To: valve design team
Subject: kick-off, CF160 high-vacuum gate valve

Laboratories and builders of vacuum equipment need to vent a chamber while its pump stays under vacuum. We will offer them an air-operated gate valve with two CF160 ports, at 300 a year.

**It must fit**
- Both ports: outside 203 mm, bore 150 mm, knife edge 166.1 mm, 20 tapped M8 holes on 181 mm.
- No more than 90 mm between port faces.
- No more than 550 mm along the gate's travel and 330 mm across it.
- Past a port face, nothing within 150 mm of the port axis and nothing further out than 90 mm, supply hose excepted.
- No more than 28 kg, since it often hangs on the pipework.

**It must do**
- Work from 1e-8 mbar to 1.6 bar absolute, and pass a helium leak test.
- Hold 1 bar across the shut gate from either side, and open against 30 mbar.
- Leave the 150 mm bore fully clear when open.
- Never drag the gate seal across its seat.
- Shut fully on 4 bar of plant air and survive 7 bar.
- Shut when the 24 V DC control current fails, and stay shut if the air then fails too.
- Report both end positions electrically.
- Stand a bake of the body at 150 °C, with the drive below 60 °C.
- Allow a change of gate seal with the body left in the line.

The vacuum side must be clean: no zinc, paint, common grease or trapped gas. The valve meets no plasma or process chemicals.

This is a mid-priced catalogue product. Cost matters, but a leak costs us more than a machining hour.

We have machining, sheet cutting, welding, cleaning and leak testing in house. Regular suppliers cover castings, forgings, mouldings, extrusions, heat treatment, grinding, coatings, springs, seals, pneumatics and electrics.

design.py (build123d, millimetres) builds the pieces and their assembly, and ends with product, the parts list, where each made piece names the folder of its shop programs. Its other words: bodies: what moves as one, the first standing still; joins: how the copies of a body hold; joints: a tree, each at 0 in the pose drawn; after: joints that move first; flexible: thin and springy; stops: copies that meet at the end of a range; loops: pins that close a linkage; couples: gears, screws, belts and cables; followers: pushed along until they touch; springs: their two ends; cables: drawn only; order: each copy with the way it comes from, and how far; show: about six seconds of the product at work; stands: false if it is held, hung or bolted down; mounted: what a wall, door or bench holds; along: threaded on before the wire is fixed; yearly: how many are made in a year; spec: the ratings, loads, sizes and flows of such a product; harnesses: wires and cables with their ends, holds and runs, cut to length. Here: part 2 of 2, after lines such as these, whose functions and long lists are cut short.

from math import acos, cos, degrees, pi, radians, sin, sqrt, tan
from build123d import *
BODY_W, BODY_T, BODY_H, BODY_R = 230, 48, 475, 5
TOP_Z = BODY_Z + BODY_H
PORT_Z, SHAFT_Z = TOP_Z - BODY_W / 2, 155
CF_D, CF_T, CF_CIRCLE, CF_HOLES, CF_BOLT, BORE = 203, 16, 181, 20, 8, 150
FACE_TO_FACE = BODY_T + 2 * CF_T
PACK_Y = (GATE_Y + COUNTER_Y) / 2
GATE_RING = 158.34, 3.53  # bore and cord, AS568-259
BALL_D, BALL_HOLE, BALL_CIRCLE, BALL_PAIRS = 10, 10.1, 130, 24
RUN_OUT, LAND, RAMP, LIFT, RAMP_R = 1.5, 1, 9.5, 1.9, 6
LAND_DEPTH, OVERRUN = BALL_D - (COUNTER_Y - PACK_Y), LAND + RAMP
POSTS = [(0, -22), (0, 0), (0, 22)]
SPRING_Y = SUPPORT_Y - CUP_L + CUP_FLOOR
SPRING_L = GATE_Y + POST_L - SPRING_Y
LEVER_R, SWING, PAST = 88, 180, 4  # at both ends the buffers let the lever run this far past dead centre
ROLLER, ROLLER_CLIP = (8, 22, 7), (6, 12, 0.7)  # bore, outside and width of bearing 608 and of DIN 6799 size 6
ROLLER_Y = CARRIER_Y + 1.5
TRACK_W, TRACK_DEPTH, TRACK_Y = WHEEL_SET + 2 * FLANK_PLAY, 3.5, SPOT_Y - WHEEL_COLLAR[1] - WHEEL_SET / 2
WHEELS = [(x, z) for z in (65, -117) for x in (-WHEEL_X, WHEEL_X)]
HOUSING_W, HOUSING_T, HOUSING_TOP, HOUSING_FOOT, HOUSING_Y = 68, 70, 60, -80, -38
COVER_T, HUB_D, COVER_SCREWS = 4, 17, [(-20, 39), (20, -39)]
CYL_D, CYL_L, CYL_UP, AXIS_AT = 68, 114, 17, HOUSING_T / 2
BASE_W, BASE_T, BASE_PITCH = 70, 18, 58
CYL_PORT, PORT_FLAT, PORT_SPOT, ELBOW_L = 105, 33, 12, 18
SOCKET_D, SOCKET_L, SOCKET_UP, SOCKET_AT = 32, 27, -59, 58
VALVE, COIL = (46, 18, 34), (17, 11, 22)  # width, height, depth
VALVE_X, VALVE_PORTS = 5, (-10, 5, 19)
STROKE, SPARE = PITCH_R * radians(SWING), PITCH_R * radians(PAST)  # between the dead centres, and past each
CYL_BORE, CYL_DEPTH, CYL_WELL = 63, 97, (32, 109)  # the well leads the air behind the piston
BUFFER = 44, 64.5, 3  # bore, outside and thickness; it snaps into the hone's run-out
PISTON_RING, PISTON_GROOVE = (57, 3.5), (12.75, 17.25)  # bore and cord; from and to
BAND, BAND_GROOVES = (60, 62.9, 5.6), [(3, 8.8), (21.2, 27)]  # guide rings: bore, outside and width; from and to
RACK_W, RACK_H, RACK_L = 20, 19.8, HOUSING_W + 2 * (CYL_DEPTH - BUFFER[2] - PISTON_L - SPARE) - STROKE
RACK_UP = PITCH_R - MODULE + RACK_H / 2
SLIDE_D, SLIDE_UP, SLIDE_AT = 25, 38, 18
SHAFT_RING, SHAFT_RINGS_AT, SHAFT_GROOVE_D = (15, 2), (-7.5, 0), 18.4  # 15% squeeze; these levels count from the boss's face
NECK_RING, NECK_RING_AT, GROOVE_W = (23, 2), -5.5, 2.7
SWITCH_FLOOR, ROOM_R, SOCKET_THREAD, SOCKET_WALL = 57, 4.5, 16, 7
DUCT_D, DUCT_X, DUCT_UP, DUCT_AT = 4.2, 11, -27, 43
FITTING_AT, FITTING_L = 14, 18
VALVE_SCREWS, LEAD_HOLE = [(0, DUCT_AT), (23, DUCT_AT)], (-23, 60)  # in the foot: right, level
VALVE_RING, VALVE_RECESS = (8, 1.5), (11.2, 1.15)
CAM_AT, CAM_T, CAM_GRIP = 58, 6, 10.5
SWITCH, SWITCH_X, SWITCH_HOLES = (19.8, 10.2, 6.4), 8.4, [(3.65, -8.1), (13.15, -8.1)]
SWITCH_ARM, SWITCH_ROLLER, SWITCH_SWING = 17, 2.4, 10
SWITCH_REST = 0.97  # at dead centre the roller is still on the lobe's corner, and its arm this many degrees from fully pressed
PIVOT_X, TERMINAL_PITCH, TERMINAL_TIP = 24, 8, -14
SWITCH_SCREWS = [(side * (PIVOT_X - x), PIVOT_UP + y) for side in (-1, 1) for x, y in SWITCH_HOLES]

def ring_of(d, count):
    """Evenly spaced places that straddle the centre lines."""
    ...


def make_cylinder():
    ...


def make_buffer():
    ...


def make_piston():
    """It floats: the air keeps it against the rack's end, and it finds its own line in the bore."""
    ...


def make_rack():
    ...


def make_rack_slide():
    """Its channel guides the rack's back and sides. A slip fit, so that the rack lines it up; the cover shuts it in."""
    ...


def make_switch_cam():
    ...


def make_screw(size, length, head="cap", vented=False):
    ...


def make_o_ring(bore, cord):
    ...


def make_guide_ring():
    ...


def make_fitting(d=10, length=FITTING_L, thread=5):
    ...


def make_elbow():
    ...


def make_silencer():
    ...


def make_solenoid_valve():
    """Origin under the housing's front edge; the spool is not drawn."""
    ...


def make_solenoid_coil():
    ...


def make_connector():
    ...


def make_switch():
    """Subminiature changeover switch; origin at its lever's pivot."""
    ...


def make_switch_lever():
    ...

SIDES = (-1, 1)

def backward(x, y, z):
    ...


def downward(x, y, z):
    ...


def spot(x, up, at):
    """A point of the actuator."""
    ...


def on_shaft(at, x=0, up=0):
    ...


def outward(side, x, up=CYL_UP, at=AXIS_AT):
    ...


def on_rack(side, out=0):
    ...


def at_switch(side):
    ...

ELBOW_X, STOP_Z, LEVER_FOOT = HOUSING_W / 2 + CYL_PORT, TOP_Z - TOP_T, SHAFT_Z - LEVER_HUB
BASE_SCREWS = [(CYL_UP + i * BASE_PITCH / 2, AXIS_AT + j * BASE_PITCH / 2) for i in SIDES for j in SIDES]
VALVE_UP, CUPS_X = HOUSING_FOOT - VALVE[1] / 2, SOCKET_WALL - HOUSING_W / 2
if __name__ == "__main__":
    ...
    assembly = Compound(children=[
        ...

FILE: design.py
        *[on_shaft(HOUSING_T + COVER_T, *at) * make_screw(4, 12, "sunk") for at in COVER_SCREWS],  # Cover screw
        Pos(*spot(-STROKE / 2, RACK_UP, AXIS_AT)) * make_rack(),  # Rack-1
        on_shaft(SLIDE_AT, 0, SLIDE_UP) * make_rack_slide(),  # Rack slide-1
        *[on_rack(s) * make_piston() for s in SIDES],  # Piston
        *[on_rack(s, sum(PISTON_GROOVE) / 2) * make_o_ring(*PISTON_RING) for s in SIDES],  # Piston seal
        *[on_rack(s, start + 0.1) * make_guide_ring() for s in SIDES for start, _ in BAND_GROOVES],  # Guide ring
        *[outward(s, HOUSING_W / 2) * make_cylinder() for s in SIDES],  # Cylinder
        *[outward(s, HOUSING_W / 2 + CYL_DEPTH - BUFFER[2]) * make_buffer() for s in SIDES],  # Buffer
        *[outward(s, HOUSING_W / 2 + BASE_T, *at) * make_screw(5, 25) for s in SIDES for at in BASE_SCREWS],  # Cylinder screw
        *[downward(*spot(s * ELBOW_X, CYL_UP - PORT_FLAT, AXIS_AT)) * Rot(0, 0, 90 + s * 90) * make_elbow() for s in SIDES],  # Air elbow
        *[outward(s, HOUSING_W / 2, DUCT_UP, FITTING_AT) * make_fitting() for s in SIDES],  # Air fitting
        *[backward(*spot(s * DUCT_X, DUCT_UP, 0.2)) * make_screw(8, 8, "none") for s in SIDES],  # Duct plug
        on_shaft(HOUSING_T, 0, HOUSING_FOOT) * make_solenoid_valve(),  # Solenoid valve-1
        on_shaft(HOUSING_T, VALVE_X - VALVE[0] / 2, HOUSING_FOOT) * make_solenoid_coil(),  # Solenoid coil-1
        *[downward(*spot(s * DUCT_X, HOUSING_FOOT - VALVE_RECESS[1] / 2, DUCT_AT)) * make_o_ring(*VALVE_RING) for s in SIDES],  # Valve seal
        *[downward(*spot(x, HOUSING_FOOT - VALVE[1], at)) * make_screw(3, 25) for x, at in VALVE_SCREWS],  # Valve screw
        on_shaft(HOUSING_T, VALVE_PORTS[0], VALVE_UP) * make_fitting(13, 10, 9.73),  # Supply fitting-1
        *[on_shaft(HOUSING_T, x, VALVE_UP) * make_silencer() for x in VALVE_PORTS[1:]],  # Silencer
        outward(-1, HOUSING_W / 2, SOCKET_UP, SOCKET_AT) * make_connector(),  # Connector-1
        on_shaft(CAM_AT) * make_switch_cam(),  # Switch cam-1
        on_shaft(CAM_AT + CAM_GRIP) * make_screw(5, 12),  # Cam screw-1
        *[at_switch(s) * make_switch() for s in SIDES],  # Switch
        *[at_switch(s) * Rot(0, 0, swing) * make_switch_lever() for s, swing in zip(SIDES, (SWITCH_REST, SWITCH_SWING))],  # Switch lever
        *[on_shaft(SWITCH_FLOOR + SWITCH[2], *at) * make_screw(2, 10) for at in SWITCH_SCREWS],  # Switch screw
    ])


# ---------------------------------------------------------------- product
def copies(name, last, first=1):
    return [f"{name}-{i}" for i in range(first, last + 1)]


def made(material, finish, *names):
    return {n: {"folder": n.lower().replace(" ", "_"), "material": material, "finish": finish} for n in names}


def stainless(name):
    return {"bought": name, "material": "stainless steel 304", "finish": "stainless steel"}


def dry(name):
    return {"bought": f"{name} 440C, ungreased, with WS2 dry film for vacuum", "material": "stainless steel 440C", "finish": "stainless steel"}


def rubber(ring, compound="FKM"):
    return {"bought": "ORING {}x{}".format(*ring), "material": f"rubber {compound}"}


def stub(d, pitch, length=5):
    return [{"male": True, "d": d, "pitch": pitch, "from": [0, 0, 0], "to": [0, 0, -length]}]


def put(what, way=None, travel=40):
    step = {"put": [what] if isinstance(what, str) else what}
    return step | {"from": way, "travel": travel} if way else step


def group(name, first, *steps):
    return {"group": name, "steps": [put(first), *steps]}


def joint(name, kind, on, at, axis, **more):
    return {"name": name, "type": kind, "on": on, "moves": name, "at": list(at), "axis": axis, **more}


LEFT, RIGHT, FRONT, REAR, BELOW, ABOVE = [-1, 0, 0], [1, 0, 0], [0, -1, 0], [0, 1, 0], [0, 0, -1], [0, 0, 1]
SOLENOID = "5/2 solenoid valve G1/8, flange mounted, 24 V DC 4 W, plug-in coil"
MICROSWITCH = "subminiature roller-lever microswitch, changeover, 5 A"
PACK, ROLLER_AT = [0, PACK_Y, PORT_Z], [0, ROLLER_Y + ROLLER[2] / 2, SHAFT_Z + LEVER_R]
PANELS = "Front panel-1", "Rear panel-1"
FRONT_STITCHES = copies("Rib stitch", 12) + copies("Flange stitch", 4)
REAR_STITCHES = copies("Rib stitch", 24, 13) + copies("Flange stitch", 8, 5)

product = {
    "name": "DN160 CF high-vacuum gate valve, pneumatic",
    "yearly": 300,
    "pieces": {
        **made("stainless steel 304", "stainless steel", "Front panel", "Rear panel", "Side wall", "Top wall",
               "Seat flange", "Rear flange", "Stiffener", "Shaft boss", "Bonnet flange", "Bonnet plate",
               "Carrier", "Spring post", "Return spring", "Wheel pin", "Lever", "Drive pin", "Seal cartridge"),
        **made("stainless steel 17-4PH", "stainless steel", "Seal plate", "Counter plate"),  # H900: the tracks stay elastic to 1.9 GPa
        **made("phosphor bronze", "bronze", "Spring cup"),
        **made("stainless steel 420", "stainless steel", "Pinion shaft", "Rack"),
        **made("aluminium 6061-T6", "aluminium", "Gear housing", "Cover", "Piston", "Switch cam"),
        **made("aluminium 6061-T6", "black anodised", "Cylinder"),
        **made("PEEK", "#b9a88a plastic", "Guide block", "End stop", "Plate pad", "Guide washer", "Heat barrier"),
        **made("rubber PU", "black rubber", "Buffer"),
        **made("acetal (POM)", "white plastic", "Rack slide"),
        "Bonnet screw": stainless("ISO4762 M8x16"),
        "Housing screw": stainless("ISO4762 M6x60"),
        "Cylinder screw": stainless("ISO4762 M5x25"),
        "Cam screw": stainless("ISO4762 M5x12"),  # set in thread locker
        "Valve screw": stainless("ISO4762 M3x25"),
        "Post screw": stainless("ISO4762 M3x16 vented"),
        "Stop screw": stainless("ISO4762 M4x16 vented"),  # reached through the port
        "Lever screw": stainless("ISO4762 M4x16 vented"),  # in plain sight through the bonnet, for a hex driver of 150
        "Cartridge screw": stainless("ISO10642 M3x8"),
        "Switch screw": stainless("ISO4762 M2x10"),
        "Cover screw": stainless("ISO10642 M4x12"),
        "Duct plug": stainless("ISO4026 M8x8"),  # set in thread sealant
        "Stop sleeve": stainless("spacer sleeve 4.3 x 6 x 10"),
        "Stop washer": stainless("ISO7089 M4"),
        "Lever washer": stainless("ribbed safety washer 4.3 x 7 x 0.5"),
        "Lock washer": stainless("ribbed safety washer 3.2 x 5.5 x 0.45"),
        "Rib stitch": stainless("TIG filler rod ER308L, as a bead of 3 x 28"),
        "Flange stitch": stainless("TIG filler rod ER308L, as a bead of 3 x 16"),
        "Roller clip": stainless("DIN6799 6"),
        "Wheel clip": stainless("DIN6799 5"),
        "Ball": dry("BALL 10"),
        "Wheel inner": dry("BEARING 626 open"),
        "Wheel outer": dry("BEARING 626 open"),
        "Roller inner": dry("BEARING 608 open"),
        "Roller outer": dry("BEARING 608 open"),
        "Main bearing inner": {"bought": "BEARING 6202"},
        "Main bearing outer": {"bought": "BEARING 6202"},
        "Bearing inner": {"bought": "BEARING 6902"},
        "Bearing outer": {"bought": "BEARING 6902"},
        "Gate seal": rubber(GATE_RING),  # 70 Shore A
        "Shaft seal": rubber(SHAFT_RING),
        "Cartridge seal": rubber(NECK_RING),
        "Piston seal": rubber(PISTON_RING, "NBR"),
        "Valve seal": rubber(VALVE_RING, "NBR"),
        "Bonnet seal": {"bought": "O-ring 164.77 x 2.62", "material": "rubber FKM", "finish": "black rubber"},
        "Guide ring": {"bought": "split piston guide ring 63 x 60 x 5.6", "material": "acetal (POM)", "finish": "white plastic", "flexible": True},
        "Air elbow": {"bought": "push-in swivel elbow M5 for 6 mm hose", "material": "brass", "finish": "nickel", "threads": stub(5, 0.8)},
        "Air fitting": {"bought": "push-in fitting M5 for 6 mm hose", "material": "brass", "finish": "nickel", "threads": stub(5, 0.8)},
        "Supply fitting": {"bought": "push-in fitting G1/8 for 6 mm hose", "finish": "#5878a8 plastic", "grams": 6, "threads": stub(9.73, 0.907)},
        "Silencer": {"bought": "exhaust throttle silencer M5", "material": "brass", "finish": "nickel", "threads": stub(5, 0.8)},
        "Solenoid valve": {"bought": SOLENOID, "material": "aluminium", "finish": "#6f8794 paint", "grams": 70,
                           "threads": [{"male": False, "d": d, "pitch": pitch, "from": [x, -VALVE[1] / 2, 0], "to": [x, -VALVE[1] / 2, -7]}
                                       for x, d, pitch in zip(VALVE_PORTS, (9.73, 5, 5), (0.907, 0.8, 0.8))]},
        "Solenoid coil": {"bought": SOLENOID, "finish": "black plastic", "grams": 20},
        "Connector": {"bought": "round 8-pin panel connector M16 with cap and AWG26 PTFE leads", "finish": "black plastic", "grams": 30, "threads": stub(SOCKET_THREAD, 1.5, SOCKET_WALL)},
        "Switch": {"bought": MICROSWITCH, "finish": "black plastic", "grams": 2},
        "Switch lever": {"bought": MICROSWITCH, "finish": "stainless steel", "grams": 0.3},
    },
    "bodies": {
        "frame": ["Front panel-1"],
        "shaft": ["Pinion shaft-1", "Lever-1", "Lever washer-1", "Lever screw-1", "Drive pin-1", "Roller inner-1", "Roller clip-1",
                  "Switch cam-1", "Cam screw-1", "Main bearing inner-1", "Bearing inner-1"],
        "rack": ["Rack-1"],
        **{f"piston {i}": [f"Piston-{i}", f"Piston seal-{i}", *copies("Guide ring", 2 * i, 2 * i - 1)] for i in (1, 2)},
        "roller": ["Roller outer-1"],
        # the balls are loose in the carrier's holes and roll there
        "carrier": ["Carrier-1", *copies("Ball", 2 * BALL_PAIRS), *copies("Wheel pin", 4), *copies("Wheel inner", 4), *copies("Wheel clip", 4),
                    *copies("Guide washer", 8), *copies("Plate pad", 4)],
        "block": ["Guide block-1"],
        "counter": ["Counter plate-1", *copies("Spring cup", 3), *copies("Return spring", 3)],
        "gate": ["Seal plate-1", "Gate seal-1", *copies("Spring post", 3), *copies("Lock washer", 3), *copies("Post screw", 3)],
        **{f"wheel {i}": [f"Wheel outer-{i}"] for i in range(1, 5)},
        "shut switch": ["Switch lever-1"],
        "open switch": ["Switch lever-2"],
    },
    "joins": [
        # No seam laps: panels, side walls and top wall butt 4 thick, and are plasma-welded right through over argon, then dressed.
        *[[a, b, "weld"] for a in PANELS for b in ("Side wall-1", "Side wall-2", "Top wall-1")],
        *[[a, "Top wall-1", "weld"] for a in copies("Side wall", 2)],
        # TIG from the vacuum side: ports and boss on the loose panels, the bonnet flange through its mouth; only stitches outside
        *[[a, "Bonnet flange-1", "weld"] for a in (*PANELS, *copies("Side wall", 2))],
        *[[a, "Front panel-1", "weld"] for a in ("Seat flange-1", "Shaft boss-1", "Stiffener-1", "Stiffener-2", *FRONT_STITCHES)],
        *[[a, "Rear panel-1", "weld"] for a in ("Rear flange-1", "Stiffener-3", "Stiffener-4", *REAR_STITCHES)],
        # the pins are pressed in flush and tack-welded, so that a bake can't loosen them
        *[[pin, "Carrier-1", how] for pin in copies("Wheel pin", 4) for how in ("press", "weld")],
        *[["Drive pin-1", "Lever-1", how] for how in ("press", "weld")],
        *[[pad, "Carrier-1", "press"] for pad in copies("Plate pad", 4)],
        *[[f"Buffer-{i}", f"Cylinder-{i}", "snap"] for i in (1, 2)],
        *[[ring, "Gear housing-1", "press"] for ring in ("Main bearing outer-1", "Bearing outer-1")],
    ],
    "joints": [
        joint("shaft", "hinge", "frame", spot(0, 0, AXIS_AT), REAR, range=[-PAST, SWING + PAST], holds_by="load"),  # air; drawn at dead centre, and the buffers stop it past there
        *[joint(name, "slide", "frame", spot(0, CYL_UP, AXIS_AT), RIGHT, range=[-SPARE, STROKE + SPARE]) for name in ("rack", "piston 1", "piston 2")],
        joint("roller", "hinge", "shaft", ROLLER_AT, REAR),
        joint("carrier", "slide", "frame", PACK, BELOW, range=[0, 2 * LEVER_R]),
        # the plates float on the balls and the block keeps them in line
        joint("block", "slide", "carrier", PACK, ABOVE, range=[0, OVERRUN]),
        joint("counter", "slide", "block", PACK, FRONT, range=[0, LIFT]),
        joint("gate", "slide", "counter", PACK, REAR, range=[0, 2 * LIFT]),
        *[joint(f"wheel {i}", "hinge", "carrier", (x, TRACK_Y, PORT_Z + z), REAR) for i, (x, z) in enumerate(WHEELS, 1)],
        joint("shut switch", "hinge", "frame", at_switch(-1).position, FRONT, range=[-SWITCH_REST, SWITCH_SWING - SWITCH_REST]),
        joint("open switch", "hinge", "frame", at_switch(1).position, REAR, range=[-SWITCH_SWING, 0]),
    ],
    "stops": [{"joint": "piston 1", "at": -SPARE, "between": ["Piston-1", "Buffer-1"]},
              {"joint": "piston 2", "at": STROKE + SPARE, "between": ["Piston-2", "Buffer-2"]}],
    "couples": [{"follows": "rack", "drive": "shaft", "ratio": STROKE / SWING, "between": ["Rack-1", "Pinion shaft-1"]}],
    "loops": [{"between": ["carrier", "roller"], "type": "slot", "at": ROLLER_AT, "axis": REAR, "along": RIGHT}],
    "followers": [
        *[{"joint": f"piston {i}", "between": [f"Piston-{i}", "Rack-1"], "toward": -s} for i, s in enumerate(SIDES, 1)],  # pushed by the air
        {"joint": "block", "between": ["Seal plate-1", "End stop-1"], "toward": 1},
        {"joint": "counter", "between": ["Counter plate-1", f"Ball-{BALL_PAIRS + 1}"], "toward": 1},
        {"joint": "gate", "between": ["Seal plate-1", "Ball-1"], "toward": 1},
        {"joint": "shut switch", "between": ["Switch lever-1", "Switch cam-1"], "toward": 1},
        {"joint": "open switch", "between": ["Switch lever-2", "Switch cam-1"], "toward": 1},
    ],
    "springs": [{"copy": f"Return spring-{i}", "from": ["counter", [x, SPRING_Y, PORT_Z + z]], "to": ["gate", [x, SPRING_Y + SPRING_L, PORT_Z + z]]}
                for i, (x, z) in enumerate(POSTS, 1)],
    "order": [
        put("Front panel-1"), put(["Seat flange-1", "Shaft boss-1", *copies("Stiffener", 2)], FRONT), put(FRONT_STITCHES, FRONT),
        put("Side wall-1", LEFT), put("Side wall-2", RIGHT), put("Top wall-1", ABOVE),
        group("rear", "Rear panel-1", put(["Rear flange-1", *copies("Stiffener", 4, 3)], REAR), put(REAR_STITCHES, REAR)), put("@rear", REAR),
        put("Bonnet flange-1", BELOW),
        put("End stop-1", BELOW, BODY_H), *[put(copies(name, 2), BELOW, BODY_H) for name in ("Stop sleeve", "Stop washer", "Stop screw")],
        group("carrier", "Carrier-1", put(copies("Wheel pin", 4), FRONT), put([*copies("Plate pad", 4), *copies("Guide washer", 8, 5)], FRONT),
              *[put([f"Wheel inner-{i}", f"Wheel outer-{i}"], FRONT) for i in range(1, 5)],
              put(copies("Guide washer", 4), FRONT), put(copies("Wheel clip", 4), LEFT, 12)),
        group("counter", "Counter plate-1", put(copies("Spring cup", 3), REAR)),
        group("lever", "Lever-1", put("Drive pin-1", REAR), put(["Roller inner-1", "Roller outer-1"], REAR), put("Roller clip-1", RIGHT, 12)),
        group("pack", "Seal plate-1", put("Gate seal-1", FRONT), put("@carrier", REAR),
              put(copies("Ball", BALL_PAIRS), REAR), put(copies("Ball", 2 * BALL_PAIRS, BALL_PAIRS + 1), REAR),
              put("Guide block-1", REAR), put("@counter", REAR), put(copies("Return spring", 3), REAR),
              *[put(copies(name, 3), REAR) for name in ("Spring post", "Lock washer", "Post screw")], put("@lever", FRONT)),
        group("cartridge", "Seal cartridge-1", put(copies("Shaft seal", 2), FRONT), put("Cartridge seal-1", REAR)),
        put("@cartridge", FRONT), put(copies("Cartridge screw", 4), FRONT),
        put("@pack", BELOW, BODY_H),  # it goes in with its plates drawn together, and spreads at the end stop
        *[group(f"piston {i}", f"Piston-{i}", put([f"Piston seal-{i}", *copies("Guide ring", 2 * i, 2 * i - 1)], way)) for i, way in ((1, LEFT), (2, RIGHT))],
        *[group(f"cylinder {i}", f"Cylinder-{i}", put(f"Buffer-{i}", way, CYL_L)) for i, way in ((1, RIGHT), (2, LEFT))],
        group("solenoid", ["Solenoid valve-1", "Solenoid coil-1"], put(copies("Valve seal", 2), ABOVE),
              put(["Supply fitting-1", *copies("Silencer", 2)], FRONT)),
        # The actuator is timed on the bench and keeps its shaft: drawn back by 10, it frees the lever and the pack for service.
        group("actuator", "Gear housing-1", put(["Bearing inner-1", "Bearing outer-1"], REAR, 60), put(copies("Duct plug", 2), REAR),
              put("Rack slide-1", FRONT, 60), put("Rack-1", LEFT, RACK_L), put("Pinion shaft-1", REAR, 80),
              put(["Main bearing inner-1", "Main bearing outer-1"], REAR, 60), put("Heat barrier-1", REAR),
              *[step for i, way in ((1, LEFT), (2, RIGHT)) for step in (
                  put(f"Air fitting-{i}", way), put(f"@piston {i}", way), put(f"@cylinder {i}", way, CYL_L),
                  put(copies("Cylinder screw", 4 * i, 4 * i - 3), way, 130), put(f"Air elbow-{i}", BELOW))],
              put("Connector-1", LEFT)),
        put("@actuator", FRONT), put(copies("Housing screw", 3), FRONT, 90),
        put("Lever washer-1", BELOW, SHAFT_Z), put("Lever screw-1", BELOW, SHAFT_Z),
        group("bonnet", "Bonnet plate-1", put("Bonnet seal-1", ABOVE)), put("@bonnet", BELOW), put(copies("Bonnet screw", 6), BELOW),
        put("Switch cam-1", FRONT), put("Cam screw-1", FRONT),
        *[put([f"Switch-{i}", f"Switch lever-{i}"], FRONT) for i in (1, 2)], put(copies("Switch screw", 4), FRONT),
        put("@solenoid", BELOW), put(copies("Valve screw", 2), BELOW),  # its coil is plugged outside the housing
        put("Cover-1", FRONT), put(copies("Cover screw", 2), FRONT),
    ],
    "harnesses": [
        *[{"name": f"{way} hose",
           "ends": {"housing": {"on": f"Air fitting-{i}", "by": "fitting", "at": spot(s * (HOUSING_W / 2 + FITTING_L), DUCT_UP, FITTING_AT), "out": [s, 0, 0]},
                    "cylinder": {"on": f"Air elbow-{i}", "by": "fitting", "at": spot(s * (ELBOW_X - ELBOW_L), DUCT_UP, AXIS_AT), "out": [-s, 0, 0]}},
           "runs": [["housing", 74, "cylinder"]],
           "cables": [{"kind": "PU hose 6x4 black", "d": 6, "from": "housing", "to": "cylinder"}]}
          for i, s, way in ((1, -1, "Opening"), (2, 1, "Closing"))],
        {"name": "Signals", "after": "Switch screw-4",
         "ends": {"plug": {"on": "Connector-1", "by": "lead", "at": spot(CUPS_X, SOCKET_UP, SOCKET_AT), "out": RIGHT,
                           "pins": {str(i): spot(CUPS_X, SOCKET_UP + u, SOCKET_AT + v) for i, (u, v) in enumerate(ring_of(9, 8), 1)}},
                  "coil": {"on": "Solenoid coil-1", "by": "JST PH 2", "at": spot(LEAD_HOLE[0], HOUSING_FOOT, LEAD_HOLE[1]), "out": ABOVE, "row": RIGHT},
                  **{name: {"on": f"Switch-{i}", "by": "solder", "at": list((at_switch(s) * Pos(SWITCH_X, TERMINAL_TIP)).position),
                            "out": BELOW, "row": [-s, 0, 0], "pitch": TERMINAL_PITCH} for i, s, name in ((1, -1, "shut"), (2, 1, "open"))}},
         "holds": {"fork": {"at": spot(0, -48, SOCKET_AT), "along": BELOW}},
         "runs": [["shut", 27, "fork", 32, "plug"], ["open", 27, "fork"], ["coil", 70, "plug"]],
         "wires": [*[[f"{name} {contact}", f"{name}.{i}", f"plug.{first + i}", f"AWG26 PTFE {colour}", 1]
                     for name, first in (("shut", 0), ("open", 5))
                     for i, (contact, colour) in enumerate((("COM", "white"), ("NO", "green"), ("NC", "yellow")), 1)],
                   ["+24V", "coil.1", "plug.4", "AWG26 PTFE red", 0.17], ["0V", "coil.2", "plug.5", "AWG26 PTFE black", 0.17]]},
    ],
    "show": [{"move": {"shaft": SWING}, "seconds": 3}, {"move": {"shaft": 0}, "seconds": 3}],
    "stands": False,
    "mounted": ["Seat flange-1", "Rear flange-1"],
    "spec": {
        "mates": [["Seat flange-1", "CF160 flange", [0, -FACE_TO_FACE / 2, PORT_Z], FRONT],
                  ["Rear flange-1", "CF160 flange", [0, FACE_TO_FACE / 2, PORT_Z], REAR]],
        "vacuum": [*PANELS, *copies("Side wall", 2), "Top wall-1", "Seat flange-1", "Rear flange-1", "Shaft boss-1",
                   "Bonnet flange-1", "Bonnet plate-1", "Seal cartridge-1", "Seal plate-1", "Counter plate-1", "Carrier-1", "Lever-1",
                   "End stop-1", "Guide block-1", "Drive pin-1", "Pinion shaft-1", "Lever washer-1", "Lever screw-1",
                   "Roller inner-1", "Roller outer-1", "Roller clip-1", "Gate seal-1", "Bonnet seal-1", "Cartridge seal-1", "Shaft seal-1",
                   *copies("Ball", 2 * BALL_PAIRS), *copies("Guide washer", 8),
                   *[c for name in ("Stop sleeve", "Stop washer", "Stop screw") for c in copies(name, 2)],
                   *[c for name in ("Spring cup", "Spring post", "Return spring", "Lock washer", "Post screw") for c in copies(name, 3)],
                   *[c for name in ("Wheel pin", "Wheel inner", "Wheel outer", "Wheel clip", "Plate pad") for c in copies(name, 4)]],
        # only the body is baked; the actuator stays outside the jacket, behind its heat barrier
        "mbar": 1e-8, "bake_c": 150, "volts": 24, "watts": 4, "size": [HOUSING_W + 2 * CYL_L, None, TOP_Z],
        "flows": [{"of": "vacuum", "bar": 1, "in": [0, 5 - FACE_TO_FACE / 2, PORT_Z], "out": [0, FACE_TO_FACE / 2 - 5, PORT_Z],
                   "open": {"shaft": SWING}, "shut": {"shaft": 0}, "bore": BORE},
                  # the housing's drillings; the hoses lead on from there to the cylinders
                  *[{"of": "air", "bar": 7, "in": spot(s * DUCT_X, HOUSING_FOOT + 2, DUCT_AT),
                     "out": spot(s * (HOUSING_W / 2 + FITTING_L - 2), DUCT_UP, FITTING_AT), "bore": 2.5} for s in SIDES]],
        # 4 bar of air give 15.9 Nm at the shaft, about 13 after friction, and 7 bar 27.8; locking takes 7 to 11
        "work": [{"drive": "shaft", "by": "fluid", "out": "carrier", "travel": 2 * LEVER_R, "newtons": 60, "rated": 15900},
                 {"drive": "shaft", "by": "fluid", "out": "gate", "travel": 2 * LIFT, "newtons": 1700, "rated": 15900}],  # seal and springs
        "loads": [{"on": "Seal plate-1", "newtons": 2060, "way": FRONT}, {"on": "Seal plate-1", "newtons": 2060, "way": REAR},  # 1 bar
                  {"on": "Drive pin-1", "newtons": 1000, "way": BELOW, "at": ROLLER_AT},  # stalled on the ramps at 7 bar
                  {"joint": "shaft", "newton_metres": 27.8}, *[{"in": cylinder, "bar": 7} for cylinder in copies("Cylinder", 2)]],
    },
}
